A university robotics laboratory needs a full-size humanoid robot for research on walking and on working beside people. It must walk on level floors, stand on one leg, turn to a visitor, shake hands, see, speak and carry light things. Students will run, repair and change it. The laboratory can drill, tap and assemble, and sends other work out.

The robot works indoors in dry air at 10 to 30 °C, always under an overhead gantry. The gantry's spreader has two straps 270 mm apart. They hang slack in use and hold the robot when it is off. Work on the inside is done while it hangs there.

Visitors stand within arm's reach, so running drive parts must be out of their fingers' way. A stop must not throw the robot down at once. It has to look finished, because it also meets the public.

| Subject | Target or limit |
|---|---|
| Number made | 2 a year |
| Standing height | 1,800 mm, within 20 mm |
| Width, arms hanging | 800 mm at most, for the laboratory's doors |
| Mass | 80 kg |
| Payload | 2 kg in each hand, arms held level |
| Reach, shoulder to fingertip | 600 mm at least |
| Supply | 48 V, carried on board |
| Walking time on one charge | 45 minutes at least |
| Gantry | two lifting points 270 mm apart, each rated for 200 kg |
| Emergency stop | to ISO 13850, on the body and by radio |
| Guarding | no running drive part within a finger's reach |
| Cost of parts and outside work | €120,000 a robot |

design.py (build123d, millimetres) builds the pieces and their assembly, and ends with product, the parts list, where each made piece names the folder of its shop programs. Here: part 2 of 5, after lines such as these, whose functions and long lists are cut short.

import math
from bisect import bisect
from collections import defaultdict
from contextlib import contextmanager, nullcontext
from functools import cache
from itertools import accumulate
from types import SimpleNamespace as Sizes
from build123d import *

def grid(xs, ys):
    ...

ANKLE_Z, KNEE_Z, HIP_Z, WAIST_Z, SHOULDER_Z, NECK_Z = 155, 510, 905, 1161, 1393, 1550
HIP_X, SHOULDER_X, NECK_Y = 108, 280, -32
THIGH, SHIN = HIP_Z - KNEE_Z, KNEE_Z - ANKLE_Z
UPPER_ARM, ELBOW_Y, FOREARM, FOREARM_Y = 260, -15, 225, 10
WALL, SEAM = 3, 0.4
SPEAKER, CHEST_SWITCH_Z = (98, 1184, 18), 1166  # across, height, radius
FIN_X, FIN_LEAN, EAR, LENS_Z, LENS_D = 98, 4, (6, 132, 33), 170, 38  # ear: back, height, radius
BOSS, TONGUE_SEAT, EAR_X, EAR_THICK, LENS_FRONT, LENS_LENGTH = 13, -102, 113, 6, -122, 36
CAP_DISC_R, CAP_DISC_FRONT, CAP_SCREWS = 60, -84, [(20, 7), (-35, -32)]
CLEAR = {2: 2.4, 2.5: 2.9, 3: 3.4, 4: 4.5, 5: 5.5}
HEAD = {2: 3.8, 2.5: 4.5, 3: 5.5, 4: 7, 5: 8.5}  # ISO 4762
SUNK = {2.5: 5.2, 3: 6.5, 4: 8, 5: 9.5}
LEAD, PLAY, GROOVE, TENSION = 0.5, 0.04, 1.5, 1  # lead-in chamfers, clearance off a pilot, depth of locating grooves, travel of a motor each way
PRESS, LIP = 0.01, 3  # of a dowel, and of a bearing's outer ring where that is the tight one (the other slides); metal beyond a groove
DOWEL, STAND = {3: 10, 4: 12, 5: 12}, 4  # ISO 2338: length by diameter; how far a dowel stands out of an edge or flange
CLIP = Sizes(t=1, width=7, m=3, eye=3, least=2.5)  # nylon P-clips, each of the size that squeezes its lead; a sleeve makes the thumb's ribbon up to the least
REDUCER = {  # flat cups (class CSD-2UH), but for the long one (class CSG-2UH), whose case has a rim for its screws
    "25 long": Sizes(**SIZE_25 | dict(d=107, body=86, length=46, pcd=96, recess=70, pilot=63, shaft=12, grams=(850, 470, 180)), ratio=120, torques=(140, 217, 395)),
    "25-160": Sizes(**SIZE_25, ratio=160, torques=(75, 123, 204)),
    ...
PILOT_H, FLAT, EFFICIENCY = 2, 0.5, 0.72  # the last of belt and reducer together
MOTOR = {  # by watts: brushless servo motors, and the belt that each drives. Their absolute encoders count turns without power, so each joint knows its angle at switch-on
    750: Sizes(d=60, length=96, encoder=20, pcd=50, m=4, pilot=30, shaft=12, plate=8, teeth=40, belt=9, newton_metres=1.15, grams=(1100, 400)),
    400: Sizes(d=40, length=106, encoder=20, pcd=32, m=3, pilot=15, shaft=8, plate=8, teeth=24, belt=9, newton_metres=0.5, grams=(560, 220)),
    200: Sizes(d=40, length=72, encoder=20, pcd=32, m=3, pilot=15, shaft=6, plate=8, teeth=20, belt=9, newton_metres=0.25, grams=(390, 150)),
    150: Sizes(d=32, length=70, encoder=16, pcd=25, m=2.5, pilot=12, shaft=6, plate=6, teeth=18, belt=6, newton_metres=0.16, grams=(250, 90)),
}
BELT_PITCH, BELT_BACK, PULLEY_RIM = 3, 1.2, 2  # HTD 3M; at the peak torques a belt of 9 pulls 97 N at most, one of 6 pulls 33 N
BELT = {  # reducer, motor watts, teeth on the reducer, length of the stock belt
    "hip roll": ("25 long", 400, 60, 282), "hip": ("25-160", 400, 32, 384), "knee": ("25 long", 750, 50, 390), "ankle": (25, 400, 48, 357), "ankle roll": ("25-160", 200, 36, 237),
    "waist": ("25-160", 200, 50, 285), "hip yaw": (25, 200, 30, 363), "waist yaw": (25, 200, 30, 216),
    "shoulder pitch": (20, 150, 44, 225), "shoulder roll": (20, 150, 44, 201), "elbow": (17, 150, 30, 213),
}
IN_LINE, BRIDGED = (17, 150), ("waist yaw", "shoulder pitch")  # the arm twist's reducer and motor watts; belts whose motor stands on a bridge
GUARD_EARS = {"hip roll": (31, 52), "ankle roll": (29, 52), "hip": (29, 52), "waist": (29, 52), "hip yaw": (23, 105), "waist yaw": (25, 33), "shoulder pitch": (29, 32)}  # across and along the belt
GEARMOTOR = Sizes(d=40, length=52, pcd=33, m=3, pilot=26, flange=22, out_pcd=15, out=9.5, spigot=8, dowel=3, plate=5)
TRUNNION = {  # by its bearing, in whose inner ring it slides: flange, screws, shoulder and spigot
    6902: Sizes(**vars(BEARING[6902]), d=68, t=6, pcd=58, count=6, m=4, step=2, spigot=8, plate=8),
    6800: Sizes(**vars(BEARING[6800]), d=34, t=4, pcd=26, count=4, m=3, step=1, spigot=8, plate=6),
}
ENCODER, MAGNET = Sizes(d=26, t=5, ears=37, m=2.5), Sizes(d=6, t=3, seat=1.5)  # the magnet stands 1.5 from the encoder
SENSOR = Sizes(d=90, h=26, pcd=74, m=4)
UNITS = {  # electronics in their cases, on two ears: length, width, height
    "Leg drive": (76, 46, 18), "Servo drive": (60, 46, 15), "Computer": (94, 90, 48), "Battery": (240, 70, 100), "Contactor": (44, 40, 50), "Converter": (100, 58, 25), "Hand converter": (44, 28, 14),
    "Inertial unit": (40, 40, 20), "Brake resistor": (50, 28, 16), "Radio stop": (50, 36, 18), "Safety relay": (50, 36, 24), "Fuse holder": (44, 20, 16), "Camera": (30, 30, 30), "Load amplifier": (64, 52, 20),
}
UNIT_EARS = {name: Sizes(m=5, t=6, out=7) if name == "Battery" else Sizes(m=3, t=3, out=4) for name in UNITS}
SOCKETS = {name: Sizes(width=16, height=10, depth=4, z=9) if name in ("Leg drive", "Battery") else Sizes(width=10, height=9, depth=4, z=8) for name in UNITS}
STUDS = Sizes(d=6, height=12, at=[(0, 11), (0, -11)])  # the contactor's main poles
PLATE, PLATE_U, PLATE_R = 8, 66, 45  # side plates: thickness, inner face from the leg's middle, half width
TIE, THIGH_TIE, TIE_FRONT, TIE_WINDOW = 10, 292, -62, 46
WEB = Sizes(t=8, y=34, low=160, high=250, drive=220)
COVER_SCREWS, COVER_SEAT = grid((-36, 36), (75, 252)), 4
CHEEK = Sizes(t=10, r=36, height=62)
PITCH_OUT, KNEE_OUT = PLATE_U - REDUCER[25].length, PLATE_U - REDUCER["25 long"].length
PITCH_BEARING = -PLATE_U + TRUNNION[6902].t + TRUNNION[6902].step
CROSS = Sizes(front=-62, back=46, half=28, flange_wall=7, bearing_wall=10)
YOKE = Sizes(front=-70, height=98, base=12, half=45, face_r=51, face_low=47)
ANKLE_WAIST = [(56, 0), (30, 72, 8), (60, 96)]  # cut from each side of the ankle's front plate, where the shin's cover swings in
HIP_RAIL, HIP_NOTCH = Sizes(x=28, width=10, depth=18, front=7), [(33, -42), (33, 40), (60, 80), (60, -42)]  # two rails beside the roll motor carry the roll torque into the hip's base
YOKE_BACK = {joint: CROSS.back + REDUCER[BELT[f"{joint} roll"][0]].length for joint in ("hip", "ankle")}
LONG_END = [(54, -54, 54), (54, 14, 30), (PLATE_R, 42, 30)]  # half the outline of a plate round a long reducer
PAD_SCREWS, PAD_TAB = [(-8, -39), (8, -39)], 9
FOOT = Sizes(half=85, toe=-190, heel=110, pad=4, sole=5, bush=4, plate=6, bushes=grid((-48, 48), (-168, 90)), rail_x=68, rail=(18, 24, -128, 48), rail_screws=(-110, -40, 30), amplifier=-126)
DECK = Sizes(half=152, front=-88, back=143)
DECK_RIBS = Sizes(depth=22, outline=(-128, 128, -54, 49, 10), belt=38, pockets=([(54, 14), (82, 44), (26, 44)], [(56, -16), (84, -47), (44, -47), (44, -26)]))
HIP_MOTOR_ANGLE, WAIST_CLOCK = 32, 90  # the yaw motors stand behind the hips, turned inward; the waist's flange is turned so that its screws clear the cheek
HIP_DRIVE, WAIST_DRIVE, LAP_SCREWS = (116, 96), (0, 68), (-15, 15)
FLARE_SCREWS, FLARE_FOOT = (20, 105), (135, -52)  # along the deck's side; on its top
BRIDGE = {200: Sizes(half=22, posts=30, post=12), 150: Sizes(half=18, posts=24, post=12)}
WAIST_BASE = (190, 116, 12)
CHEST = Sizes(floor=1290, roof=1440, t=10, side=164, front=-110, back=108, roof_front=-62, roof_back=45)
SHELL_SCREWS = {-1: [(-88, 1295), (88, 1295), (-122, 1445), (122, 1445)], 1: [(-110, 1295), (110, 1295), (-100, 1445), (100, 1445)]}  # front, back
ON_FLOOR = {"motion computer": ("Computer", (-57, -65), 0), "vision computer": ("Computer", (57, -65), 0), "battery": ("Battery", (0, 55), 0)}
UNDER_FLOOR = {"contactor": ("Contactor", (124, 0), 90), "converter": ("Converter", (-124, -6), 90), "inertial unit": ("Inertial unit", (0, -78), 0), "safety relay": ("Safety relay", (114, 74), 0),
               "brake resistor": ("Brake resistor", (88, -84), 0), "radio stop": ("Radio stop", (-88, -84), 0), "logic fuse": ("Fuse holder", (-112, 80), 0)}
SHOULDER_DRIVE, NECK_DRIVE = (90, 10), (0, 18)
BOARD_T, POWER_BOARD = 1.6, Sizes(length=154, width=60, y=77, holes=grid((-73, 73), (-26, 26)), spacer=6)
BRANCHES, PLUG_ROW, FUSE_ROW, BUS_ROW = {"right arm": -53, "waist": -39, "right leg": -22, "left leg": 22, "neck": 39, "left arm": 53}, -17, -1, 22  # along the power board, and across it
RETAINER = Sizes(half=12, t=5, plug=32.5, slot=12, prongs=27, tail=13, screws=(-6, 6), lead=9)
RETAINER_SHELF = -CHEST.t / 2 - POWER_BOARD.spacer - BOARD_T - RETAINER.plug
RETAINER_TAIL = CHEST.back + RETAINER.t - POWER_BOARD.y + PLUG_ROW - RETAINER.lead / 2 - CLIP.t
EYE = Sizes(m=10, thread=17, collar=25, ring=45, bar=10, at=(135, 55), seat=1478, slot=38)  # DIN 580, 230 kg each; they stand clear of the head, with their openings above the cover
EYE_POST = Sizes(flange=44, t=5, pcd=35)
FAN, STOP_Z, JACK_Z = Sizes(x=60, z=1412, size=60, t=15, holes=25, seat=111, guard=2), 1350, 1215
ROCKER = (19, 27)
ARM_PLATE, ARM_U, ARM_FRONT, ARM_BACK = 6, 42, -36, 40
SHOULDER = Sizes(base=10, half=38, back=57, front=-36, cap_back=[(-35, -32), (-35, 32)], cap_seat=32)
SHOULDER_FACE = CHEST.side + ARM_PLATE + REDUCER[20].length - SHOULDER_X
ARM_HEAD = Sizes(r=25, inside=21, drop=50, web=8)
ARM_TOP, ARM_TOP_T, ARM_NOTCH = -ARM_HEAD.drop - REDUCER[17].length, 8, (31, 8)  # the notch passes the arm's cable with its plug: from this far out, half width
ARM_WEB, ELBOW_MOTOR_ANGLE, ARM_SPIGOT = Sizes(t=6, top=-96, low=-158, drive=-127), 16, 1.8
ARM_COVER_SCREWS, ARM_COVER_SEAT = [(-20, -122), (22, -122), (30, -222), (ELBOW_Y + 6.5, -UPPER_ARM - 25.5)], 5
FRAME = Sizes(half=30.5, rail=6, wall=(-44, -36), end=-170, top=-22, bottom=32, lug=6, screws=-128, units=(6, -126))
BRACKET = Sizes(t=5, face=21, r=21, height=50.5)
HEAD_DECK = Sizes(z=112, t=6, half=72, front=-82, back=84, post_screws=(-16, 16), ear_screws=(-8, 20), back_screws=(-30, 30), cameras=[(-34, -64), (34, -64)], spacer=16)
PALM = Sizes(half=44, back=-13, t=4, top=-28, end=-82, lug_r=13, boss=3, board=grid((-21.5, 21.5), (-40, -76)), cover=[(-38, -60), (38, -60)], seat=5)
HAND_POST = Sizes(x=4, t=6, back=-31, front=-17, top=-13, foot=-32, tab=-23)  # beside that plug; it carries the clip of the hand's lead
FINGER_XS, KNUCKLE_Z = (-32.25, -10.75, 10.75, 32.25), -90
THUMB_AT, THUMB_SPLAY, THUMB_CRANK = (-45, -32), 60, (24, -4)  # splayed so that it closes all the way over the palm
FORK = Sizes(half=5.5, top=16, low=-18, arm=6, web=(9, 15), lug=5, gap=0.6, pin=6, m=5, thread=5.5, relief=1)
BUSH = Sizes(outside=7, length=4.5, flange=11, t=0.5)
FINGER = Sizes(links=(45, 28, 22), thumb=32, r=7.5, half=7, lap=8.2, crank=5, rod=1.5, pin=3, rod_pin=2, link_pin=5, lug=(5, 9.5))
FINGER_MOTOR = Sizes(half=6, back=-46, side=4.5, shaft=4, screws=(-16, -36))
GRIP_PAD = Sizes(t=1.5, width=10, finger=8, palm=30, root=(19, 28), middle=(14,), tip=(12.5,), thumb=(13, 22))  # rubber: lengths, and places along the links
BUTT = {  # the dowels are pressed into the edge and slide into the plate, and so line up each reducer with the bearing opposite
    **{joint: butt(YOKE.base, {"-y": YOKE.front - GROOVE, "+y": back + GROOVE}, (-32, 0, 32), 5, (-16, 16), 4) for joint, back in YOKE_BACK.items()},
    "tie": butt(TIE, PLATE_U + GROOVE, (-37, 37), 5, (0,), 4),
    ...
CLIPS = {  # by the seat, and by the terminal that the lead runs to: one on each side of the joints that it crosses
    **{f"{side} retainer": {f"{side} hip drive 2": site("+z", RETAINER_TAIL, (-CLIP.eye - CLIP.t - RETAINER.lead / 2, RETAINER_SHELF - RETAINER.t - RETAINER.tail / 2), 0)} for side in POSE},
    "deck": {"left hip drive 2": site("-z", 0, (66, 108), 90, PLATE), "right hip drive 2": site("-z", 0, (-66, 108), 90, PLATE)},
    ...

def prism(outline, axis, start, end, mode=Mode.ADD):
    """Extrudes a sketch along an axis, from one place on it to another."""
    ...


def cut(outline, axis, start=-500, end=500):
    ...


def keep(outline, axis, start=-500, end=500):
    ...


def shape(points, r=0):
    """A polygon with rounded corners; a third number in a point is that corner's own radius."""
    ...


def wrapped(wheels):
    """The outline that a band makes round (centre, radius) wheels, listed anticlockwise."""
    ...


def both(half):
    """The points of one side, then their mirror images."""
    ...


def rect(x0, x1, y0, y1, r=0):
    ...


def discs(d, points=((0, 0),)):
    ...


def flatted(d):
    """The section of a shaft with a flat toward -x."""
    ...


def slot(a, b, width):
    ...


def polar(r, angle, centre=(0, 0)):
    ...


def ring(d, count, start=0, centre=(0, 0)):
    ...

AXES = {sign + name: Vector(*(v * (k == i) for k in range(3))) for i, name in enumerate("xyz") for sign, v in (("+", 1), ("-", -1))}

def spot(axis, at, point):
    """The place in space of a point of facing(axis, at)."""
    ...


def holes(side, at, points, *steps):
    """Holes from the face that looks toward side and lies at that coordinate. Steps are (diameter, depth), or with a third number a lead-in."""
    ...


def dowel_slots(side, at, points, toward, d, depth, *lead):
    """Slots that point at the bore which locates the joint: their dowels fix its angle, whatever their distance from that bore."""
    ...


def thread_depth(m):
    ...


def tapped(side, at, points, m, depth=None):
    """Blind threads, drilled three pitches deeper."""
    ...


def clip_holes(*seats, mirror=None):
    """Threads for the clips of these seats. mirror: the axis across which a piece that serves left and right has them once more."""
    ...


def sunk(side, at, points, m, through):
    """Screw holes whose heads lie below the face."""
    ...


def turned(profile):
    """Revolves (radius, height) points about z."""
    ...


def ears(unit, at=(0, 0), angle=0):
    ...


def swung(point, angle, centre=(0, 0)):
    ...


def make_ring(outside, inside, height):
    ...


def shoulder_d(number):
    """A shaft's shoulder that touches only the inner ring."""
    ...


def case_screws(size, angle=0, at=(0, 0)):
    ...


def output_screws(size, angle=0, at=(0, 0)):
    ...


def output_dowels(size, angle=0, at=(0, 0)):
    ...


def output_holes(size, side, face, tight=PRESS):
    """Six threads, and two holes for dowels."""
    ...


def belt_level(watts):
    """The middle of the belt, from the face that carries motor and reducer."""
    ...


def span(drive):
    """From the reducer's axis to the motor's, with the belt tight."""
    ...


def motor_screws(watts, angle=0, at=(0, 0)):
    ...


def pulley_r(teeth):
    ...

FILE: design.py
def make_belt(drive):
    _, watts, teeth, _ = BELT[drive]
    wheels = [((0, 0), pulley_r(teeth)), ((0, span(drive)), pulley_r(MOTOR[watts].teeth))]
    with BuildPart() as p:
        prism(wrapped([(at, r + BELT_BACK) for at, r in wheels]), "z", -MOTOR[watts].belt / 2, MOTOR[watts].belt / 2)
        cut(wrapped(wheels), "z")
    return p.part


def make_gearmotor():
    g = GEARMOTOR
    r, bore = g.d / 2, g.flange / 2 + PLAY
    with BuildPart() as p:
        turned([(bore, PILOT_H), ((g.pilot - PLAY) / 2, PILOT_H), ((g.pilot - PLAY) / 2, 0), (r, 0), (r, -30), (r - 1.5, -31), (r - 1.5, 6 - g.length), (r - 5, 6 - g.length), (r - 5, -g.length), (0, -g.length), (0, -12), (bore, -12)])
        holes("+z", 0, ring(g.pcd, 4, 45), (g.m, thread_depth(g.m)))
    return p.part


GEARMOTOR_DOWELS = ring(GEARMOTOR.out_pcd, 2, 90)


def make_gearmotor_flange():
    g = GEARMOTOR
    spigot, top = (g.spigot - PLAY) / 2, g.out + PILOT_H
    with BuildPart() as p:
        turned([(0, PLAY - 12), (g.flange / 2, PLAY - 12), (g.flange / 2, g.out), (spigot, g.out), (spigot, top - LEAD), (spigot - LEAD, top), (0, top)])
        holes("+z", g.out, ring(g.out_pcd, 4, 45), (g.m, thread_depth(g.m)))
        blind_fits("+z", g.out, GEARMOTOR_DOWELS, g.dowel + 2 * PRESS, DOWEL[g.dowel] - STAND + 0.5)
    return p.part


def rod_pins(at=(0, 0)):
    """A rod's pin lies behind a joint, on the palm side or the back; both are tapped, so that one piece serves both hands."""
    return [polar(FINGER.crank, angle, at) for angle in (135, -135)]


def make_finger_motor():
    f = FINGER_MOTOR
    with BuildPart() as p:
        prism(rect(f.back, f.half, -f.half, f.half, 1), "z", -FINGER.half, f.side)
        holes("+z", f.side, [(0, 0)], (7 + 2 * PLAY, 5))
        holes("-z", -FINGER.half, rod_pins(), (2, 4.6))
        for side, at in (("+y", f.half), ("-y", -f.half)):
            holes(side, at, [(x, (f.side - FINGER.half) / 2) for x in f.screws], (2, 4.6))
    return p.part


def make_finger_shaft():
    f, (low, high) = FINGER_MOTOR, FINGER.lug
    with BuildPart() as p:
        prism(discs(7), "z", f.side - 5 + PLAY, low)
        prism(flatted(f.shaft - PLAY / 2), "z", low, high)
    return p.part


def make_encoder():
    e = ENCODER
    with BuildPart() as p:
        prism(discs(e.d), "z", 0, e.t)
        prism(slot(*ring(e.ears, 2, 90), 7), "z", 0, e.t)
        cut(discs(e.m, ring(e.ears, 2, 90)), "z")
    return p.part


def make_force_sensor():
    """Its top has the flange of the size 20 reducer, with sliding holes for the dowels."""
    s, g = SENSOR, REDUCER[20]
    with BuildPart() as p:
        turned([(0, 0), (s.d / 2, 0), (s.d / 2, s.h - 8), (s.d / 2 - 4, s.h - 8), (s.d / 2 - 4, s.h - 6), (s.d / 2 - 1, s.h - 6), (s.d / 2 - 1, s.h), ((g.spigot - PLAY) / 2, s.h), ((g.spigot - PLAY) / 2, s.h + PILOT_H), (0, s.h + PILOT_H)])
        output_holes(20, "+z", s.h, 0)
        holes("-z", 0, ring(s.pcd, 6), (s.m, thread_depth(s.m)))
    return p.part


def make_unit(name):
    """A case on two ears, with keyed sockets in its long sides."""
    (length, width, height), ear, socket = UNITS[name], UNIT_EARS[name], SOCKETS[name]
    half, low, high = socket.width / 2, socket.z - socket.height / 2, socket.z + socket.height / 2
    with BuildPart() as p:
        prism(rect(-length / 2, length / 2, -width / 2, width / 2, 2), "z", 0, height)
        prism(rect(-length / 2 - 2 * ear.out, length / 2 + 2 * ear.out, 4 - width / 2, width / 2 - 4, 2), "z", 0, ear.t)
        cut(discs(CLEAR[ear.m], ears(name)), "z")
        if name == "Camera":
            holes("-y", -width / 2, [(0, height - 9)], (14, 3))
        elif name == "Load amplifier":
            cut(shape([(-width, 2), (0, height), (-width, height)]), "x", -length / 2, length / 2)
        elif name == "Contactor":
            prism(discs(STUDS.d, STUDS.at), "z", height, height + STUDS.height)
        for x in (0,) if name == "Camera" else (-length / 3, 0, length / 3):
            for y in (width / 2 - socket.depth, -width / 2)[:1 if name in ("Camera", "Load amplifier") else 2]:
                cut(shape([(x - half, low), (x + half, low), (x + half, high - 2), (x + half - 2, high), (x - half, high)]), "y", y, y + socket.depth)
        for k in range(-4, 5) if name in ("Computer", "Converter", "Leg drive", "Servo drive", "Brake resistor") else ():
            cut(rect(k * length / 10 - 1.5, k * length / 10 + 1.5, -width, width), "z", height - max(2, height / 6), height)
    return p.part


def clip_loop(d):
    """The middle of a clip's loop: how far from its screw, and how high."""
    return CLIP.eye + CLIP.t + d / 2, CLIP.t + d / 2


def make_clip(d):
    """Drawn shut round a lead that runs along y; its screw passes both ends of the strap."""
    half = CLIP.width / 2
    with BuildPart() as p:
        prism(discs(d + 2 * CLIP.t, [clip_loop(d)]), "y", -half, half)
        prism(shape([(clip_loop(d)[0], -half), (clip_loop(d)[0], half), (-half, half, 3), (-half, -half, 3)]), "z", 0, 2 * CLIP.t)
        cut(discs(d, [clip_loop(d)]), "y")
        cut(discs(CLEAR[CLIP.m]), "z")
    return p.part


def make_eye_bolt():
    """Its ring lies in the plane of x and z, in which the tether's two lines pull."""
    with BuildPart() as p:
        turned([(0, -EYE.thread), (EYE.m / 2, -EYE.thread), (EYE.m / 2, 0), (EYE.collar / 2, 0), (EYE.collar / 2, 3), (EYE.bar / 2 + 1, 8), (0, 8)])
        with Locations(Pos(0, 0, EYE.ring / 2 + 0.5) * Rot(90, 0, 0) * Rot(0, 0, 90)):
            Torus((EYE.ring - EYE.bar) / 2, EYE.bar / 2)
    return p.part


def make_fan():
    with BuildPart() as p:
        prism(rect(-FAN.size / 2, FAN.size / 2, -FAN.size / 2, FAN.size / 2, 5), "z", 0, FAN.t)
        cut(discs(FAN.size - 4), "z")
        prism(discs(24), "z", 0, FAN.t)
        for angle in range(0, 180, 45):
            prism(slot(*ring(FAN.size - 5, 2, angle), 3), "z", 0, 2)
        cut(discs(CLEAR[3], grid((-FAN.holes, FAN.holes), (-FAN.holes, FAN.holes))), "z")
    return p.part


def make_fan_guard():
    with BuildPart() as p:
        prism(rect(-FAN.size / 2, FAN.size / 2, -FAN.size / 2, FAN.size / 2, 5), "z", 0, FAN.guard)
        for d in range(FAN.size - 4, 12, -12):
            cut(less_disc(discs(d), d - 9), "z")
        for angle in (0, 90):
            prism(slot(*ring(FAN.size - 4, 2, angle), 2), "z", 0, FAN.guard)
        cut(discs(CLEAR[3], grid((-FAN.holes, FAN.holes), (-FAN.holes, FAN.holes))), "z")
    return p.part


def make_jack():
    with BuildPart() as p:
        turned([(0, -13), (3.25, -13), (3.25, -8), (4, -8), (4, 0), (5, 0), (5, 2), (2.8, 2), (2.8, -9), (1, -9), (1, -1), (0, -1)])
    return p.part


def make_insert():
    with BuildPart() as p:
        turned([(1.5, 0), (2, 0), (2, -6), (1.5, -6)])
    return p.part


def make_speaker():
    with BuildPart() as p:
        turned([(0, 4), (SPEAKER[2] - 3, 0), (SPEAKER[2], 0), (SPEAKER[2], 4), (10, 9), (10, 15), (0, 15)])
    return p.part


def make_rocker_switch():
    w, h = ROCKER[0] / 2, ROCKER[1] / 2
    with BuildPart() as p:
        prism(rect(-w - 2, w + 2, -h - 2, h + 2, 1.5), "z", 0, 2)
        prism(rect(0.1 - w, w - 0.1, 0.1 - h, h - 0.1), "z", -18, 0)
        prism(shape([(-9, 2), (9, 2), (9, 6), (0, 3.5), (-9, 3)]), "x", -5, 5)
        prism(shape(both([(h - 1, -9), (h + 0.5, -WALL - 0.1)])), "x", -4, 4)
        cut(rect(1 - w, w - 1, h - 3, h - 1.2), "z", -10, -1)
        cut(rect(1 - w, w - 1, 1.2 - h, 3 - h), "z", -10, -1)
    return p.part


def make_stop_button():
    with BuildPart() as p:
        turned([(0, -20), (11, -20), (11, 0), (15, 0), (15, 5), (9, 5), (9, 12), (20, 12), (20, 17), (12, 22), (0, 23)])
    return p.part


def make_forehead_camera():
    with BuildPart() as p:
        turned([(0, -LENS_LENGTH), (LENS_D / 2 - PLAY, -LENS_LENGTH), (LENS_D / 2 - PLAY, 0), (LENS_D / 2 - 4, 0), (LENS_D / 2 - 6, -2), (0, 1)])
    return p.part


# ---------------------------------------------------------------- seats that many pieces share. A plate lies on z = 0, its inner face
def reducer_seat(size, at=(0, 0), angle=0, side="-z", face=0):
    g = REDUCER[size]
    holes(side, face, [at], (g.pilot, g.plate, LEAD))
    holes(side, face, case_screws(size, angle, at), (CLEAR[g.m], g.plate))


def sliding(at, angle, width):
    """A slot that lets a motor move along its belt, to tension it."""
    return slot(*ring(2 * TENSION, 2, angle + 90, at), width)


def motor_slots(watts, at, angle=0):
    m = MOTOR[watts]
    cut(sliding(at, angle, m.pilot + 0.2), "z", 0, m.plate)
    for p in motor_screws(watts, angle, at):
        cut(sliding(p, angle, CLEAR[m.m]), "z", 0, m.plate)
        cut(sliding(p, angle, SUNK[m.m]), "z", m.plate - m.m - 0.2, m.plate)


def guard_ears(drive, at=(0, 0), angle=0):
    return [swung(p, angle, at) for p in both([GUARD_EARS[drive]])]


def drive_seat(drive, at=(0, 0), angle=0):
    size, watts, *_ = BELT[drive]
    reducer_seat(size, at, angle)
    motor_slots(watts, swung((0, span(drive)), angle, at), angle)
    if drive in GUARD_EARS:
        cut(discs(3, guard_ears(drive, at, angle)), "z")


def flange_seat(size, side, face, wall, angle=0, at=(0, 0)):
    """Takes a reducer's output: an H7 bore for its spigot, slots for its dowels, and six screws."""
    g = REDUCER[size]
    holes(side, face, [at], (g.spigot, wall, LEAD))
    dowel_slots(side, face, output_dowels(size, angle, at), at, g.dowel, wall, LEAD)
    holes(side, face, output_screws(size, angle, at), (CLEAR[g.out_m], wall))


def sunk_flange_seat(size, wall, angle=0):
    """The same under a plate, with the heads let in from above."""
    holes("-z", 0, [(0, 0)], (REDUCER[size].spigot, wall, LEAD))
    dowel_slots("-z", 0, output_dowels(size, angle), (0, 0), REDUCER[size].dowel, wall, LEAD)
    sunk("+z", wall, output_screws(size, angle), REDUCER[size].out_m, wall)


def bearing_seat(number, side, face, wall, access=None, angle=0):
    """A ball bearing on a shoulder. Access holes let the opposite flange's screws through; the large bearing has an encoder behind it."""
    t = TRUNNION[number]
    holes(side, face, [(0, 0)], (t.outside - PRESS, t.width, LEAD), (t.outside - 4, wall))
    if access:
        holes(side, face, output_screws(access, angle), (HEAD[REDUCER[access].out_m] + 0.5, wall))
    if number == 6902:
        sunk(side, face, ring(ENCODER.ears, 2, angle + 90), ENCODER.m, wall)


def trunnion_screws(number, at=(0, 0)):
    return ring(TRUNNION[number].pcd, TRUNNION[number].count, 90 if number == 6902 else 45, at)


def trunnion_seat(number, at=(0, 0)):
    t = TRUNNION[number]
    holes("-z", 0, [at], (t.spigot, t.plate, LEAD))
    cut(discs(CLEAR[t.m], trunnion_screws(number, at)), "z")


def gearmotor_seat(side, face, at=(0, 0)):
    g = GEARMOTOR
    holes(side, face, [at], (g.pilot, g.plate))
    holes(side, face, ring(g.pcd, 4, 45, at), (CLEAR[g.m], g.plate))


def gearmotor_flange_seat(side, face, wall, lead=(LEAD,)):
    """Takes a gearmotor's output: an H7 bore for its spigot, slots for its dowels, and four screws."""
    g = GEARMOTOR
    holes(side, face, [(0, 0)], (g.spigot, wall, *lead))
    dowel_slots(side, face, GEARMOTOR_DOWELS, (0, 0), g.dowel, wall, *lead)
    holes(side, face, ring(g.out_pcd, 4, 45), (CLEAR[g.m], wall))


def blind_fits(side, at, points, d, depth):
    """Reamed holes that end in the drill's point."""
    holes(side, at, points, (d, depth))
    add([Solid.make_cone(d / 2, 0, 0.3 * d, Plane(spot(side[1], at, p) - AXES[side] * depth, z_dir=-AXES[side])) for p in points], mode=Mode.SUBTRACT)


def dowel_seats(side, at, points, d):
    blind_fits(side, at, points, d - PRESS, DOWEL[d] - STAND + 0.5)


def edge_holes(kind):
    """The threads and dowel seats in the edges of a butt joint."""
    b = BUTT[kind]
    for side, at in b.edges.items():
        tapped(side, at, grid(b.screws, [b.t / 2]), b.m)
        dowel_seats(side, at, grid(b.dowels, [b.t / 2]), b.d)


def face_holes(kind, side, face, wall, xs=None, ys=None, sink=None):
    """Their mates, in a plate's face that looks toward side. The edges run across it at ys, or along it at xs. sink: the far face, if the heads are let in."""
    b = BUTT[kind]
    for line in xs or ys:  # an edge's first dowel has a hole, its second a slot
        first, *second = grid([line], b.dowels) if xs else grid(b.dowels, [line])
        holes(side, face, [first], (b.d, wall, LEAD))
        dowel_slots(side, face, second, first, b.d, wall, LEAD)
    if sink:
        sunk(*sink, grid(xs or b.screws, ys or b.screws), b.m, wall)
    else:
        holes(side, face, grid(xs or b.screws, ys or b.screws), (CLEAR[b.m], wall))


def groove(kind, low, plate, side="-z"):
    """Across a plate's inner face, with a lead-in and the holes of the piece that stands in it."""
    face, way = (0, 1) if side == "-z" else (plate, -1)
    a, b = low - PLAY, low + BUTT[kind].t + PLAY
    cut(shape([(y, face + way * z) for y, z in ((a - LEAD, 0), (a, LEAD), (a, GROOVE), (b, GROOVE), (b, LEAD), (b + LEAD, 0))]), "x")
    face_holes(kind, side, face + way * GROOVE, plate - GROOVE, ys=[(a + b) / 2])


def windows(*boxes):
    for box in boxes:
        cut(rect(*box, 7), "z")


def end_threads(half, points, m):
    for side, at in (("+x", half), ("-x", -half)):
        tapped(side, at, points, m)


# ---------------------------------------------------------------- hips and ankles, which share yoke and cross
def make_trunnion(number):
    """It slides into its bearing by hand, so that no fitting force passes through the balls; the reducer opposite locates the joint along its axis."""
    t = TRUNNION[number]
    spigot, seat, shoulder, top = (t.spigot - PLAY / 2) / 2, (t.bore - PLAY / 2) / 2, shoulder_d(number) / 2, t.t + t.step + t.width
    with BuildPart() as p:
        turned([(0, -t.plate), (spigot - LEAD, -t.plate), (spigot, LEAD - t.plate), (spigot, 0), (t.d / 2, 0), (t.d / 2, t.t), (shoulder, t.t), (shoulder, t.t + t.step),
                (seat, t.t + t.step), (seat, top - LEAD), (seat - LEAD, top), (0, top)])
        cut(discs(t.m, trunnion_screws(number)), "z")
        if number == 6902:
            holes("+z", top, [(0, 0)], (MAGNET.d + 0.1, MAGNET.seat))
    return p.part


def make_cross():
    c = CROSS
    with BuildPart() as p:
        prism(rect(PITCH_BEARING, PITCH_OUT, c.front, c.back, 7), "z", -c.half, c.half)
        cut(rect(PITCH_BEARING + c.bearing_wall, PITCH_OUT - c.flange_wall, c.front + c.bearing_wall, c.back - c.flange_wall, 4.3), "z")
        flange_seat(25, "+x", PITCH_OUT, c.flange_wall)
        flange_seat(25, "+y", c.back, c.flange_wall, 90)
        bearing_seat(6902, "-x", PITCH_BEARING, c.bearing_wall, 25)
        bearing_seat(6902, "-y", c.front, c.bearing_wall, 25, 90)
        clip_holes("hip cross", "ankle cross", mirror="z")
    return p.part


RAIL_SCREWS = grid((-HIP_RAIL.x, HIP_RAIL.x), [YOKE.height - HIP_RAIL.depth / 2])


def make_yoke_base(joint):
    """The hip's hangs on the yaw reducer, with notches for the leg's cables and rails that butt on the back plate; the ankle's stands on the force sensor."""
    y, r = YOKE, HIP_RAIL
    with BuildPart() as p:
        prism(rect(-y.half, y.half, *BUTT[joint].edges.values()), "z", 0, y.base)
        edge_holes(joint)
        if joint == "hip":
            sunk_flange_seat(25, y.base)
            windows((-22, 22, -54, -38))
            for side in (1, -1):
                cut(shape([(side * a, b) for a, b in HIP_NOTCH], 7), "z")
                prism(rect(side * r.x - r.width / 2, side * r.x + r.width / 2, r.front, YOKE_BACK[joint]), "z", y.base, y.base + r.depth)
            tapped("+y", YOKE_BACK[joint], grid((-r.x, r.x), [y.base + r.depth / 2]), 5)
        else:
            sunk_flange_seat(20, y.base)
            windows((-30, 30, -52, -32), (-30, 30, 32, 60))
        clip_holes(f"{joint} base", mirror="x")
    return p.part


def make_yoke_plate(joint=None):
    """The back plate of a hip or an ankle carries the roll drive; the front plate the trunnion."""
    y = YOKE
    end = {None: [(y.face_r, -y.face_low, y.face_low)], "ankle": [(y.half, -y.half, y.half)], "hip": LONG_END}[joint]
    with BuildPart() as p:
        prism(shape(both([*end, (end[-1][0], y.height + y.base + LIP, 2)])), "z", 0, PLATE)
        groove(joint or "hip", y.height, PLATE)
        if joint:
            drive_seat(f"{joint} roll")
        else:
            trunnion_seat(6902)
        if joint == "hip":
            cut(discs(CLEAR[5], RAIL_SCREWS), "z")
    return p.part


def make_ankle_plate():
    """The hip's front plate with a waist, so that the foot can roll while the shin leans forward."""
    with BuildPart() as p:
        add(make_yoke_plate())
        for side in (1, -1):
            cut(shape([(side * x, *rest) for x, *rest in ANKLE_WAIST]), "z")
    return p.part


# ---------------------------------------------------------------- thighs and shins
WEB_LINES = (-WEB.y - WEB.t / 2, WEB.y + WEB.t / 2)


def leg_plate_holes(tie):
    groove("tie", tie, PLATE)
    face_holes("leg web", "-z", 0, PLATE, xs=WEB_LINES)
    cut(discs(4, COVER_SCREWS), "z")


def make_thigh_plate(outer):
    with BuildPart() as p:
        prism(shape(both([*(LONG_END if outer else [(PLATE_R, -PLATE_R, PLATE_R)]), (PLATE_R, THIGH + PLATE_R, PLATE_R)])), "z", 0, PLATE)
        leg_plate_holes(THIGH_TIE)
        if outer:
            drive_seat("knee")
            drive_seat("hip", (0, THIGH), 180)
            windows((-24, 24, 166, 214))
        else:
            trunnion_seat(6902)
            trunnion_seat(6902, (0, THIGH))
            windows((-25, 25, 45, 150), (-25, 25, 165, 280), (-22, 22, 314, 350))
    return p.part


def make_shin_plate(outer):
    deck = SHIN - CHEEK.height - TIE
    with BuildPart() as p:
        prism(shape(both([(PLATE_R, -PLATE_R, PLATE_R), (PLATE_R, deck + TIE + 1), (PLATE_R - 6, deck + TIE + 5)])), "z", 0, PLATE)
        leg_plate_holes(deck)
        if outer:
            drive_seat("ankle")
            windows((-25, 25, 156, 270))
        else:
            trunnion_seat(6902)
            windows((-25, 25, 45, 150), (-25, 25, 165, 270))
    return p.part


def cheek_lines(flange):
    """The middles of the two cheeks, where the reducer's flange lies so far out."""
    return [flange - CHEEK.t / 2, PITCH_BEARING + CHEEK.t / 2]


def make_tie(knee):
    """The deck under the knee's cheeks, or the plate that closes the thigh's top, which is open behind for the roll drive and the cables."""
    half = PLATE_U + GROOVE
    with BuildPart() as p:
        prism(rect(-half, half, -PLATE_R, PLATE_R) if knee else shape(both([(half, TIE_FRONT, 8), (half, PLATE_R)])), "z", 0, TIE)
        edge_holes("tie")
        if knee:
            face_holes("cheek", "+z", TIE, TIE, xs=cheek_lines(KNEE_OUT))
            cut(discs(4, [(x, side * y) for x, y in PAD_SCREWS for side in (1, -1)]), "z")
            windows((-42, 4, -27, 27))
        else:
            windows((-TIE_WINDOW, TIE_WINDOW, -30, 60))
            clip_holes("thigh tie")
            for s in CLIPS["thigh tie"].values():  # these threads are cut from outside
                holes("+x" if s.at > 0 else "-x", math.copysign(half, s.at), [s.point], (CLEAR[CLIP.m], half - TIE_WINDOW - s.wall))
    return p.part


def make_leg_web():
    with BuildPart() as p:
        prism(rect(-PLATE_U, PLATE_U, WEB.low, WEB.high), "z", 0, WEB.t)
        edge_holes("leg web")
        cut(discs(3, ears("Leg drive", (0, WEB.drive))), "z")
        windows((-50, 50, WEB.low + 9, WEB.low + 33), (-24, 24, WEB.drive - 16, WEB.drive + 18))
        clip_holes("thigh web", "shin web", mirror="x")
    return p.part


def make_cheek(output):
    """Stands on the knee's deck or the waist's base, and takes the reducer's flange or the far bearing."""
    c = CHEEK
    with BuildPart() as p:
        prism(shape(both([(c.r, -c.height), (c.r, c.r, c.r)])), "z", 0, c.t)
        flange_seat(25, "+z", c.t, c.t) if output else bearing_seat(6902, "+z", c.t, c.t)
        edge_holes("cheek")
        clip_holes("knee cheek", mirror="x") if output else clip_holes("waist cheek")
    return p.part


# ---------------------------------------------------------------- feet
def foot_outline(inset=0):
    f = FOOT
    return shape(both([(f.half - inset, f.toe + inset, 14), (f.half - inset, f.heel - inset, 14)]))


def make_sole_pad():
    with BuildPart() as p:
        prism(foot_outline(1), "z", 0, FOOT.pad)
    return p.part


def make_foot_bush():
    return make_ring(24, 5.2, FOOT.bush)


def make_sole_plate():
    with BuildPart() as p:
        prism(foot_outline(), "z", 0, FOOT.sole)
        cut(discs(4, FOOT.bushes), "z")
        windows((-34, 34, -150, -60), (-34, 34, -40, 70))
    return p.part


def make_foot_plate():
    f = FOOT
    with BuildPart() as p:
        prism(foot_outline(6), "z", 0, f.plate)
        cut(discs(5.1, f.bushes), "z")
        cut(discs(CLEAR[4], ring(SENSOR.pcd, 6) + grid((-f.rail_x, f.rail_x), f.rail_screws)), "z")
        cut(discs(3, ears("Load amplifier", (0, f.amplifier))), "z")
        windows((-40, 40, -88, -56), (-32, 32, 56, 88))
        clip_holes("foot plate", mirror="x")
    return p.part


def make_foot_rail():
    width, height, front, back = FOOT.rail
    with BuildPart() as p:
        prism(shape([(front, 0), (back, 0), (back, height - 8), (back - 10, height, 6), (front + 22, height, 6), (front, height - 14)]), "x", -width / 2, width / 2)
        tapped("-z", 0, grid([0], FOOT.rail_screws), 4)
    return p.part


# ---------------------------------------------------------------- pelvis, waist and chest
def bridge_screws(watts, at=(0, 0)):
    return ring(2 * BRIDGE[watts].posts, 2, 0, at)


def bridge_height(watts):
    return 2 * belt_level(watts) - MOTOR[watts].plate


def make_bridge(watts):
    """Holds a motor on the belt's side of a plate. The whole bridge slides to tension the belt; its two screws lie in the open, beside the motor."""
    b, m = BRIDGE[watts], MOTOR[watts]
    with BuildPart() as p:
        prism(rect(-b.posts - b.post / 2, b.posts + b.post / 2, -b.half, b.half, 4), "z", 0, bridge_height(watts))
        cut(rect(b.post / 2 - b.posts, b.posts - b.post / 2, -50, 50), "z", m.plate, 50)
        holes("-z", 0, [(0, 0)], (m.pilot, m.plate, LEAD))
        holes("+z", m.plate, motor_screws(watts), (SUNK[m.m], m.m + 0.2), (CLEAR[m.m], m.plate))
        for at in bridge_screws(watts):
            cut(sliding(at, 0, CLEAR[4]), "z")
    return p.part


def bridged_seat(drive, side="-z", face=0):
    """For a reducer whose belt runs toward -y to a bridge, under a hood."""
    size, watts, *_ = BELT[drive]
    reducer_seat(size, angle=180, side=side, face=face)
    cut(discs(4, bridge_screws(watts, (0, -span(drive)))), "z")
    cut(discs(3, guard_ears(drive, angle=180)), "z")


def make_pelvis_deck():
    """Milled from thick plate, with the hips' yaw reducers and the waist's pulley in the bays between its ribs."""
    d, ribs = DECK, DECK_RIBS
    with BuildPart() as p:
        prism(shape(both([(46, d.front, 8), (d.half, -62, 16), (d.half, d.back, 20)])), "z", 0, PLATE)
        prism(rect(*ribs.outline), "z", -ribs.depth, 0)
        cut(discs(REDUCER[25].d + 2, both([(0, 0), (HIP_X, 0)])), "z", -ribs.depth, 0)
        cut(rect(-ribs.belt, ribs.belt, d.front, -20), "z", -ribs.depth, 0)
        for side in (1, -1):
            for pocket in ribs.pockets:
                cut(shape([(side * x, y) for x, y in pocket], 4.2), "z", -ribs.depth, 0)
            drive_seat("hip yaw", (side * HIP_X, 0), side * HIP_MOTOR_ANGLE)
        bridged_seat("waist yaw", "+z", PLATE)
        unit_holes([("Leg drive", at, 90) for at in both([HIP_DRIVE])])
        tapped("-y", d.front, grid(LAP_SCREWS, [PLATE / 2]), 4)
        end_threads(d.half, grid(FLARE_SCREWS, [PLATE / 2]), 4)
        windows((-27, 27, 52, 90), (98, 134, 72, 120), (-134, -98, 72, 120))
        clip_holes("deck", "deck rib")
        clip_holes("deck side", mirror="x")
    return p.part


def make_waist_base():
    length, width, t = WAIST_BASE
    with BuildPart() as p:
        prism(rect(-length / 2, length / 2, -width / 2, width / 2, 30), "z", 0, t)
        sunk_flange_seat(25, t, WAIST_CLOCK)
        face_holes("cheek", "+z", t, t, xs=cheek_lines(PITCH_OUT), sink=("-z", 0))
        windows((-24, 24, 42, 70), (48, 82, -30, 30), (-86, -66, -28, 28))
    return p.part


def make_waist_plate(drive):
    top = CHEST.floor - WAIST_Z
    with BuildPart() as p:
        prism(shape(both([(PLATE_R, -PLATE_R, PLATE_R), (PLATE_R, top)])), "z", 0, PLATE)
        if drive:
            drive_seat("waist")
        else:
            trunnion_seat(6902)
            unit_holes([("Servo drive", WAIST_DRIVE, 0)])
            windows((-26, 26, 50, 108))
            clip_holes("waist plate")
        edge_holes("waist")
    return p.part


WAIST_LINES = (-PLATE_U - PLATE / 2, PLATE_U + PLATE / 2)


def unit_holes(units):
    for name, at, angle in units:
        cut(discs(UNIT_EARS[name].m, ears(name, at, angle)), "z")


def shell_threads(z, front, back):
    for side, way, at in (("-y", -1, front), ("+y", 1, back)):
        tapped(side, at, [(x, CHEST.t / 2) for x, level in SHELL_SCREWS[way] if level == z + CHEST.t / 2], 4)


def make_chest_floor():
    c = CHEST
    half = c.side + GROOVE
    with BuildPart() as p:
        prism(shape(both([(122, c.front, 10), (half, -62), (half, 62), (138, c.back, 10)])), "z", 0, c.t)
        edge_holes("chest")
        face_holes("waist", "-z", 0, c.t, xs=WAIST_LINES, sink=("+z", c.t))
        unit_holes((ON_FLOOR | UNDER_FLOOR).values())
        cut(discs(3, [(x, y + POWER_BOARD.y) for x, y in POWER_BOARD.holes]), "z")
        shell_threads(c.floor, c.front, c.back)
        tapped("+y", c.back, [(BRANCHES[leg] + x, c.t / 2) for leg in ("left leg", "right leg") for x in RETAINER.screws], 3)
        windows((-58, 58, -40, 24), (34, 84, -72, -52), (-84, -34, -72, -52), (-56, 56, 40, 86), (80, 100, -36, 30), (-100, -80, -36, 30))
    return p.part


def make_plug_retainer():
    """Its back lies on z = 0, and it is screwed to the floor's edge at y = 0."""
    r, shelf = RETAINER, RETAINER_SHELF
    with BuildPart() as p:
        prism(rect(-r.half, r.half, shelf - r.t - r.tail, CHEST.t / 2, 2), "z", 0, r.t)
        prism(rect(-r.half, r.half, shelf - r.t - r.tail, shelf), "z", 0, RETAINER_TAIL)
        for side in (1, -1):
            prism(rect(side * r.slot / 2, side * r.half, shelf - r.t, shelf), "z", 0, r.prongs)
        cut(discs(CLEAR[3], grid(r.screws, [0])), "z")
        clip_holes("left retainer")
    return p.part


def eye_screws(at=(0, 0)):
    return ring(EYE_POST.pcd, 3, 90, at)


def make_chest_roof():
    c, (x, y), r = CHEST, EYE.at, EYE_POST.flange / 2
    half = c.side + GROOVE
    with BuildPart() as p:
        prism(shape(both([(140, c.roof_front, 10), (half, -PLATE_R), (half, c.roof_back), (x + r, y + r, r - 4), (x - r, y + r, r - 4), (x - r, c.roof_back, 4.2)])), "z", 0, c.t)
        edge_holes("chest")
        holes("-z", 0, [(0, NECK_Y)], (GEARMOTOR.d + 2, c.t - GEARMOTOR.plate))
        gearmotor_seat("+z", c.t, (0, NECK_Y))
        unit_holes([("Servo drive", at, 0) for at in both([NECK_DRIVE, SHOULDER_DRIVE])])
        for at in both([EYE.at]):
            holes("-z", 0, [at], (EYE.collar, c.t, LEAD))
            cut(discs(4, eye_screws(at)), "z")
        shell_threads(c.roof, c.roof_front, c.roof_back)
        windows((36, 108, -50, -20), (-108, -36, -50, -20))
        clip_holes("roof")
        clip_holes("roof side", mirror="x")
    return p.part

def make_eye_post():
    """Lifts an eye to the top of the cover. It comes up through the roof, which rests on its flange when the robot hangs."""
    r, top = (EYE.collar - PLAY) / 2, EYE.seat - CHEST.roof
    with BuildPart() as p:
        turned([(0, -EYE_POST.t), (EYE_POST.flange / 2, -EYE_POST.t), (EYE_POST.flange / 2, 0), (r, 0), (r, top - LEAD), (r - LEAD, top), (0, top)])
        tapped("+z", top, [(0, 0)], EYE.m)
        cut(discs(CLEAR[4], eye_screws()), "z")
    return p.part


def make_shoulder_plate():
    """About the shoulder's axis; the reducer stands on z = 0, outside the chest's frame. The arm's leads pass round its edges."""
    low, high = CHEST.floor - SHOULDER_Z, CHEST.roof - SHOULDER_Z
    with BuildPart() as p:
        prism(rect(-PLATE_R, PLATE_R, low, high + CHEST.t, 3), "z", 0, ARM_PLATE)
        for level in (low, high):
            groove("chest", level, ARM_PLATE, "+z")
        bridged_seat("shoulder pitch")
        clip_holes("shoulder plate", mirror="x")
    return p.part


# ---------------------------------------------------------------- arms
def make_shoulder_base():
    s = SHOULDER
    with BuildPart() as p:
        prism(rect(-s.half, s.half, *BUTT["shoulder"].edges.values()), "z", 0, s.base)
        sunk_flange_seat(20, s.base)
        edge_holes("shoulder")
        windows((-16, 16, 29, 45))
        clip_holes("shoulder base", mirror="x")
    return p.part


def make_shoulder_cheek(front):
    """+y points at the chest."""
    s = SHOULDER
    with BuildPart() as p:
        prism(shape(both([(s.half, -s.half, s.half), (s.half, LIP - SHOULDER_FACE, 2)])), "z", 0, ARM_PLATE)
        groove("shoulder", -SHOULDER_FACE - s.base, ARM_PLATE)
        trunnion_seat(6800) if front else drive_seat("shoulder roll")
        cut(discs(3, sorted({(side * z, -u) for u, z in (CAP_SCREWS if front else s.cap_back) for side in (1, -1)})), "z")
    return p.part


def make_arm_head():
    """A stirrup between the roll reducer's flange and the front bearing; the twist reducer hangs under it."""
    h, t = ARM_HEAD, TRUNNION[6800]
    front, back = SHOULDER.front + t.t + t.step, SHOULDER.back - REDUCER[20].length
    with BuildPart() as p:
        prism(shape([(front, h.r), (front, -h.drop, 4), (back, -h.drop, 4), (back, h.r), (h.inside, h.r), (h.inside, h.web - h.drop, 4.2), (-h.inside, h.web - h.drop, 4.2), (-h.inside, h.r)]), "x", -h.r, h.r)
        keep(shape(both([(h.r + 1, -h.drop - 1), (h.r + 1, h.r + 1, h.r)])), "y")
        flange_seat(20, "+y", back, back - h.inside)
        bearing_seat(6800, "-y", front, -h.inside - front, 20)
        flange_seat(17, "-z", -h.drop, h.web)
    return p.part


def make_arm_top():
    """The twist reducer stands on its spigot and the motor hangs under it, in line, with the wave generator on its own shaft."""
    (size, watts), t, (notch, half) = IN_LINE, ARM_TOP_T, ARM_NOTCH
    g, m = REDUCER[size], MOTOR[watts]
    with BuildPart() as p:
        prism(rect(-ARM_U, ARM_U, ARM_FRONT, ARM_BACK), "z", 0, t)
        prism(discs(g.recess - PLAY), "z", t, t + ARM_SPIGOT)
        holes("+z", t + ARM_SPIGOT, [(0, 0)], (g.pilot, ARM_SPIGOT + PILOT_H), (m.pilot, t + ARM_SPIGOT))
        holes("+z", t, motor_screws(watts), (SUNK[m.m], PILOT_H + m.m + 0.5), (CLEAR[m.m], t))
        cut(discs(CLEAR[g.m], case_screws(size)), "z")
        edge_holes("arm top")
        for side in (1, -1):  # one for the left arm, one for the right
            cut(rect(side * notch, side * 60, -half, half, 3.2), "z")
    return p.part


ARM_WEB_LINES = (ARM_FRONT + ARM_WEB.t / 2 + 1, ARM_BACK - ARM_WEB.t / 2 - 1)


@cache
def make_arm_plate(outer):
    elbow, r = (ELBOW_Y, -UPPER_ARM), REDUCER[17].d / 2 + 1
    with BuildPart() as p:
        prism(shape([(ARM_FRONT, ARM_TOP, 3), (ARM_FRONT, 50 - UPPER_ARM, 20), (ELBOW_Y - r, 22 - UPPER_ARM, 20), (ELBOW_Y - r, -UPPER_ARM - r, r), (ELBOW_Y + 16, -UPPER_ARM - r, r), (ARM_BACK, 20 - UPPER_ARM, 20), (ARM_BACK, ARM_TOP, 3)]), "z", 0, ARM_PLATE)
        inside = ("-z", 0) if outer else ("+z", ARM_PLATE)
        face_holes("arm top", *inside, ARM_PLATE, ys=[ARM_TOP - ARM_TOP_T / 2])
        face_holes("arm web", *inside, ARM_PLATE, xs=ARM_WEB_LINES)
        if outer:
            drive_seat("elbow", elbow, -ELBOW_MOTOR_ANGLE)
            cut(discs(3, ARM_COVER_SCREWS), "z")
            windows((-13, 15, -166, -98))
        else:
            holes(*inside, [elbow], (TRUNNION[6800].spigot, ARM_PLATE, LEAD))
            cut(discs(CLEAR[3], trunnion_screws(6800, elbow)), "z")
            windows((-16, 24, -220, -172))
        clip_holes("arm drive plate" if outer else "arm idle plate")
    return p.part


def make_arm_web():
    w = ARM_WEB
    with BuildPart() as p:
        prism(rect(-ARM_U, ARM_U, w.low, w.top), "z", 0, w.t)
        edge_holes("arm web")
        cut(discs(3, ears("Servo drive", (0, w.drive))), "z")
    return p.part


@cache
def make_forearm_frame():
    """About the elbow: two lugs, two rails, and the bulkhead for the twist gearmotor."""
    f, t = FRAME, TRUNNION[6800]
    out, bearing, inside = ARM_U - REDUCER[17].length, t.t + t.step - ARM_U, f.half - f.rail
    with BuildPart() as p:
        prism(shape([(bearing, -f.top), (bearing, f.wall[0] - 2, 4), (-f.half, f.wall[0] - 14, 8), (-f.half, f.end, 3), (f.half, f.end, 3), (f.half, f.wall[1], 3), (out, f.wall[1], 4.2), (out, -f.top),
                     (out - f.lug, -f.top), (out - f.lug, f.wall[1], 4.2), (bearing + 8, f.wall[1], 4.2), (bearing + 8, -f.top)]), "y", f.top, f.bottom)
        cut(rect(-inside, inside, f.end + GEARMOTOR.plate, f.wall[0], 4.2), "y")
        keep(shape([(f.top - 1, f.end - 1), (f.bottom + 1, f.end - 1), (f.bottom + 1, f.wall[1] + 5), (-f.top - 2, 1 - f.top, 18), (f.top - 1, 1 - f.top, 20)]), "x")
        flange_seat(17, "+x", out, f.lug)
        bearing_seat(6800, "-x", bearing, 8, 17)
        gearmotor_seat("-z", f.end, (0, FOREARM_Y))
        for side, at, name, window in (("+x", f.half, "Servo drive", -68), ("-x", -f.half, "Hand converter", -76)):
            holes(side, at, ears(name, f.units, 90), (3, f.rail))
            holes(side, at, [(f.units[0], window)], (20, f.rail))
        for side, at in (("-y", f.top), ("+y", f.bottom)):
            tapped(side, at, grid((f.rail / 2 - f.half, f.half - f.rail / 2), [f.screws]), 3)
        clip_holes("forearm")
    return p.part


def make_bracket():
    """Wrist and neck: stands on one gearmotor's flange at z = 0 and carries the next across it."""
    b = BRACKET
    with BuildPart() as p:
        prism(shape([(-13, 0), (b.face + b.t, 0), (b.face + b.t, b.height + b.r), (b.face, b.height + b.r), (b.face, b.t), (-13, b.t)]), "y", -b.r, b.r)
        keep(shape(both([(b.r + 1, -1), (b.r + 1, b.height + b.r + 1, b.r)])), "x")
        gearmotor_flange_seat("-z", 0, b.t)
        gearmotor_seat("-x", b.face, (0, b.height))
        clip_holes("neck bracket")
        clip_holes("wrist bracket", mirror="y")
    return p.part


NECK_FOOT = CHEST.roof + CHEST.t - GEARMOTOR.plate + GEARMOTOR.out
NECK_POST, NECK_POST_D = NECK_Z - BRACKET.height - NECK_FOOT, 28
BRACKET_OUT = BRACKET.face + GEARMOTOR.out


def make_neck_post():
    """It takes the pan gearmotor's spigot and dowels below, and repeats them above, a quarter turn on."""
    g = GEARMOTOR
    r, spigot, top = NECK_POST_D / 2, (g.spigot - PLAY) / 2, NECK_POST + PILOT_H
    with BuildPart() as p:
        turned([(0, 0), (r - LEAD, 0), (r, LEAD), (r, NECK_POST - LEAD), (r - LEAD, NECK_POST), (spigot, NECK_POST), (spigot, top - LEAD), (spigot - LEAD, top), (0, top)])
        holes("-z", 0, [(0, 0)], (g.spigot, PILOT_H + 1))
        dowel_slots("-z", 0, ring(g.out_pcd, 2), (0, 0), g.dowel, STAND + 1, LEAD)
        dowel_seats("+z", NECK_POST, GEARMOTOR_DOWELS, g.dowel)
        cut(discs(CLEAR[4], ring(g.out_pcd, 4, 45)), "z")
    return p.part


def make_head_post():
    h = HEAD_DECK
    with BuildPart() as p:
        prism(shape(both([(13, -14, 12), (24, h.z)])), "z", 0, h.t)
        gearmotor_flange_seat("-z", 0, h.t)
        tapped("+y", h.z, grid(h.post_screws, [h.t / 2]), 3)
        cut(slot((0, 36), (0, h.z - 24), 16), "z")
        clip_holes("head post")
    return p.part


def make_head_deck():
    h = HEAD_DECK
    with BuildPart() as p:
        prism(shape(both([(56, h.front, 6), (h.half, -30, 10), (h.half, 40, 10), (44, h.back, 6)])), "z", 0, h.t)
        cut(discs(CLEAR[3], grid([BRACKET_OUT + h.t / 2], h.post_screws)), "z")
        unit_holes([("Camera", at, 0) for at in h.cameras])
        end_threads(h.half, grid(h.ear_screws, [h.t / 2]), 3)
        tapped("+y", h.back, grid(h.back_screws, [h.t / 2]), 3)
        windows((-54, 20, -38, 26), (-36, 36, 38, 66))
        clip_holes("head deck")
    return p.part


# ---------------------------------------------------------------- hands. A finger's links lie along x, bend toward +y and turn about z
FINGER_Y = PALM.back + PALM.t + FINGER_MOTOR.half
MOTOR_MID = (FINGER_MOTOR.side - FINGER.half) / 2


def palm_screws():
    return [(x + MOTOR_MID, KNUCKLE_Z - t) for x in FINGER_XS for t in FINGER_MOTOR.screws] + [(THUMB_AT[0] - t, THUMB_AT[1] + MOTOR_MID) for t in FINGER_MOTOR.screws]


@cache
def make_palm():
    h, lug, f, post, (x, z) = PALM, (BRACKET_OUT, BRACKET_OUT + BRACKET.t), FORK, HAND_POST, THUMB_AT
    out, inside, top, low = x - f.half, x + f.half, z + f.top + f.gap + f.lug, z + f.low - f.gap - f.lug
    with BuildPart() as p:
        prism(shape([(inside + 8, h.top, 4.2), (inside, h.top + 8, 4.2), (inside, top), (out, top), (out, low), (-h.half, low - 10, 4.2), (-h.half, h.end, 4), (h.half, h.end, 4), (h.half, h.top - 6, 4),
                     (lug[1], h.top + 2, 6), (lug[1], h.lug_r), (lug[0], h.lug_r), (lug[0], h.top, 4.2),
                     (post.x + post.t, h.top, 4.2), (post.x + post.t, post.tab), (post.x, post.tab), (post.x, h.top, 4.2)]), "y", h.back, h.back + h.t)
        for level in (low, top - f.lug):
            prism(rect(out, inside, h.back, FINGER_Y + f.half), "z", level, level + f.lug)
            cut(discs(BUSH.outside, [(x, FINGER_Y)]), "z", level, level + f.lug)
        prism(shape([(h.back, -37), (h.lug_r, -37), (h.lug_r, h.lug_r, 12), (h.back, h.lug_r)]), "x", *lug)
        prism(discs(5.6, h.board), "y", h.back - h.boss, h.back)
        prism(shape([(post.back, post.foot), (h.back, post.foot), (h.back, post.tab), (post.front, post.tab), (post.front, post.top), (post.back, post.top)]), "x", post.x, post.x + post.t)
        gearmotor_flange_seat("-x", lug[0], BRACKET.t, lead=())  # spigot and dowels have the lead-in
        holes("-y", h.back, palm_screws(), (CLEAR[2], h.t))
        holes("-y", h.back - h.boss, h.board, (2.5, h.t + h.boss))
        holes("-y", h.back, h.cover, (2.5, h.t))
        for side in (1, -1):
            cut(slot((side * 31.5, -41), (side * 38, -41), 6.5), "y")  # for the motors' leads
        clip_holes("palm")
    return p.part


LINK = {"root": (FINGER.links[0], 6.5, FINGER.r), "middle": (FINGER.links[1], FINGER.r, 6.5), "tip": (FINGER.links[2] - 5, FINGER.r, 5), "thumb": (FINGER.thumb - 5, FINGER.r, 5)}  # length, and the radii at its ends


def link_outline(link):
    length, root, tip = LINK[link]
    return wrapped([((0, 0), root), ((length, 0), tip)])


def make_grip_pad(length):
    with BuildPart() as p:
        prism(rect(-length / 2, length / 2, -GRIP_PAD.width / 2, GRIP_PAD.width / 2, 2), "z", 0, GRIP_PAD.t)
    return p.part


def pivot_holes(points):
    """For shoulder screws whose heads lie below the rod."""
    holes("-z", -FINGER.half, points, (5.2, FINGER.half - FINGER.link_pin + 0.1), (FINGER.pin, FINGER.half))


def make_root_link():
    f, length = FINGER, FINGER.links[0]
    with BuildPart() as p:
        prism(link_outline("root"), "z", -f.half, f.lug[1])
        cut(rect(-20, 10, -20, 20), "z", -f.half, f.lug[0])
        cut(rect(17, 70, -20, 20), "z", f.half, 20)
        cut(rect(length - f.lap, 70, -20, 20), "z", -f.half, 0)
        cut(flatted(FINGER_MOTOR.shaft), "z")
        cut(discs(2, [(length, 0), *rod_pins((length, 0))]), "z")
        cut(slot((21, 0), (30, 0), 6.5), "z")
        holes("-x", -6.5, [(0, sum(f.lug) / 2)], (2, 6.5))
    return p.part


def make_middle_link(thumb):
    """The finger's middle link, or the thumb's tip."""
    f, length = FINGER, FINGER.links[1]
    with BuildPart() as p:
        prism(link_outline("thumb" if thumb else "middle"), "z", -f.half, f.half - 1)
        cut(rect(-20, f.lap, -20, 20), "z", -0.1, 20)
        if not thumb:
            cut(rect(length - f.lap, 70, -20, 20), "z", -0.1, 20)
        pivot_holes([(0, 0)] if thumb else [(0, 0), (length, 0)])
        cut(discs(2, rod_pins()), "z")
    return p.part


def make_tip_link():
    f = FINGER
    with BuildPart() as p:
        prism(link_outline("tip"), "z", 1 - f.half, f.half)
        cut(rect(-20, f.lap, -20, 20), "z", -20, 0)
        cut(discs(2, [(0, 0), *rod_pins()]), "z")
    return p.part


def rod_length(link):
    return math.dist(rod_pins()[0], rod_pins((FINGER.links[link], 0))[1])


def make_rod(link):
    with BuildPart() as p:
        prism(slot((0, 0), (rod_length(link), 0), 6.4), "z", 0, FINGER.rod)
        cut(discs(FINGER.pin, [(0, 0), (rod_length(link), 0)]), "z")
    return p.part


def thumb_point(along, out):
    """In the thumb crank's x and z: along the thumb's motor from its back end, and outward from its middle."""
    return polar(out, THUMB_SPLAY, polar(along, THUMB_SPLAY - 90, THUMB_CRANK))


def make_thumb_crank():
    """A fork with a thread for a pin at each end. The swing motor's shaft enters the upper arm from inside."""
    (low, high), f, k = FINGER.lug, FINGER_MOTOR, FORK
    inner, lean, (near, far) = thumb_point(0, f.half), math.tan(math.radians(THUMB_SPLAY)), k.web
    with BuildPart() as p:
        prism(shape([(-k.half, low), (near, low, 2.2), (near, k.low + k.arm, 2.2), (-k.half, k.low + k.arm), (-k.half, k.low), (far, k.low, 3), (far, low, 2.2), (inner[0] - (low - inner[1]) * lean, low, 2.2),
                     thumb_point(36, f.half), thumb_point(36, f.half + PALM.t), (*thumb_point(6, f.half + PALM.t), 2.2), (far + 5, k.top, 5), (-k.half, k.top)]), "y", -k.half, k.half)
        cut(less_disc(rect(-10, 0, -10, 10), 2 * k.half), "z")
        for face in (-k.half, k.half - k.relief):  # the lower arm is narrower, and swings clear of the index finger's motor
            cut(rect(-10, far + 1, k.low - 1, k.low + k.arm), "y", face, face + k.relief)
        cut(flatted(f.shaft), "z", low, high)
        cut(discs(k.m), "z", high, k.top)
        cut(discs(k.m), "z", k.low, k.low + k.arm)
        holes("-x", -k.half, [(0, (low + high) / 2)], (2, k.half))
        clip_holes("thumb crank")
        for t in f.screws:
            x, z = thumb_point(t - f.back, f.half)
            add(Solid.make_cylinder(CLEAR[2] / 2, PALM.t, Plane((x, 0, z), z_dir=(math.cos(math.radians(THUMB_SPLAY)), 0, math.sin(math.radians(THUMB_SPLAY))))), mode=Mode.SUBTRACT)
    return p.part


def make_board(length, width, points, d):
    with BuildPart() as p:
        prism(rect(-length / 2, length / 2, -width / 2, width / 2), "z", 0, BOARD_T)
        cut(discs(d, points), "z")
    return p.part


HAND_BOARD_Z = sum(z for _, z in PALM.board) / len(PALM.board)
HAND_BOARD_HOLES = [(x, z - HAND_BOARD_Z) for x, z in PALM.board]


def make_power_board():
    with BuildPart() as p:
        add(make_board(POWER_BOARD.length, POWER_BOARD.width, POWER_BOARD.holes, 3.2))
        cut(discs(2.4, both([(BRANCHES["left leg"], FUSE_ROW)])), "z")  # for the pegs of the legs' fuse holders
    return p.part
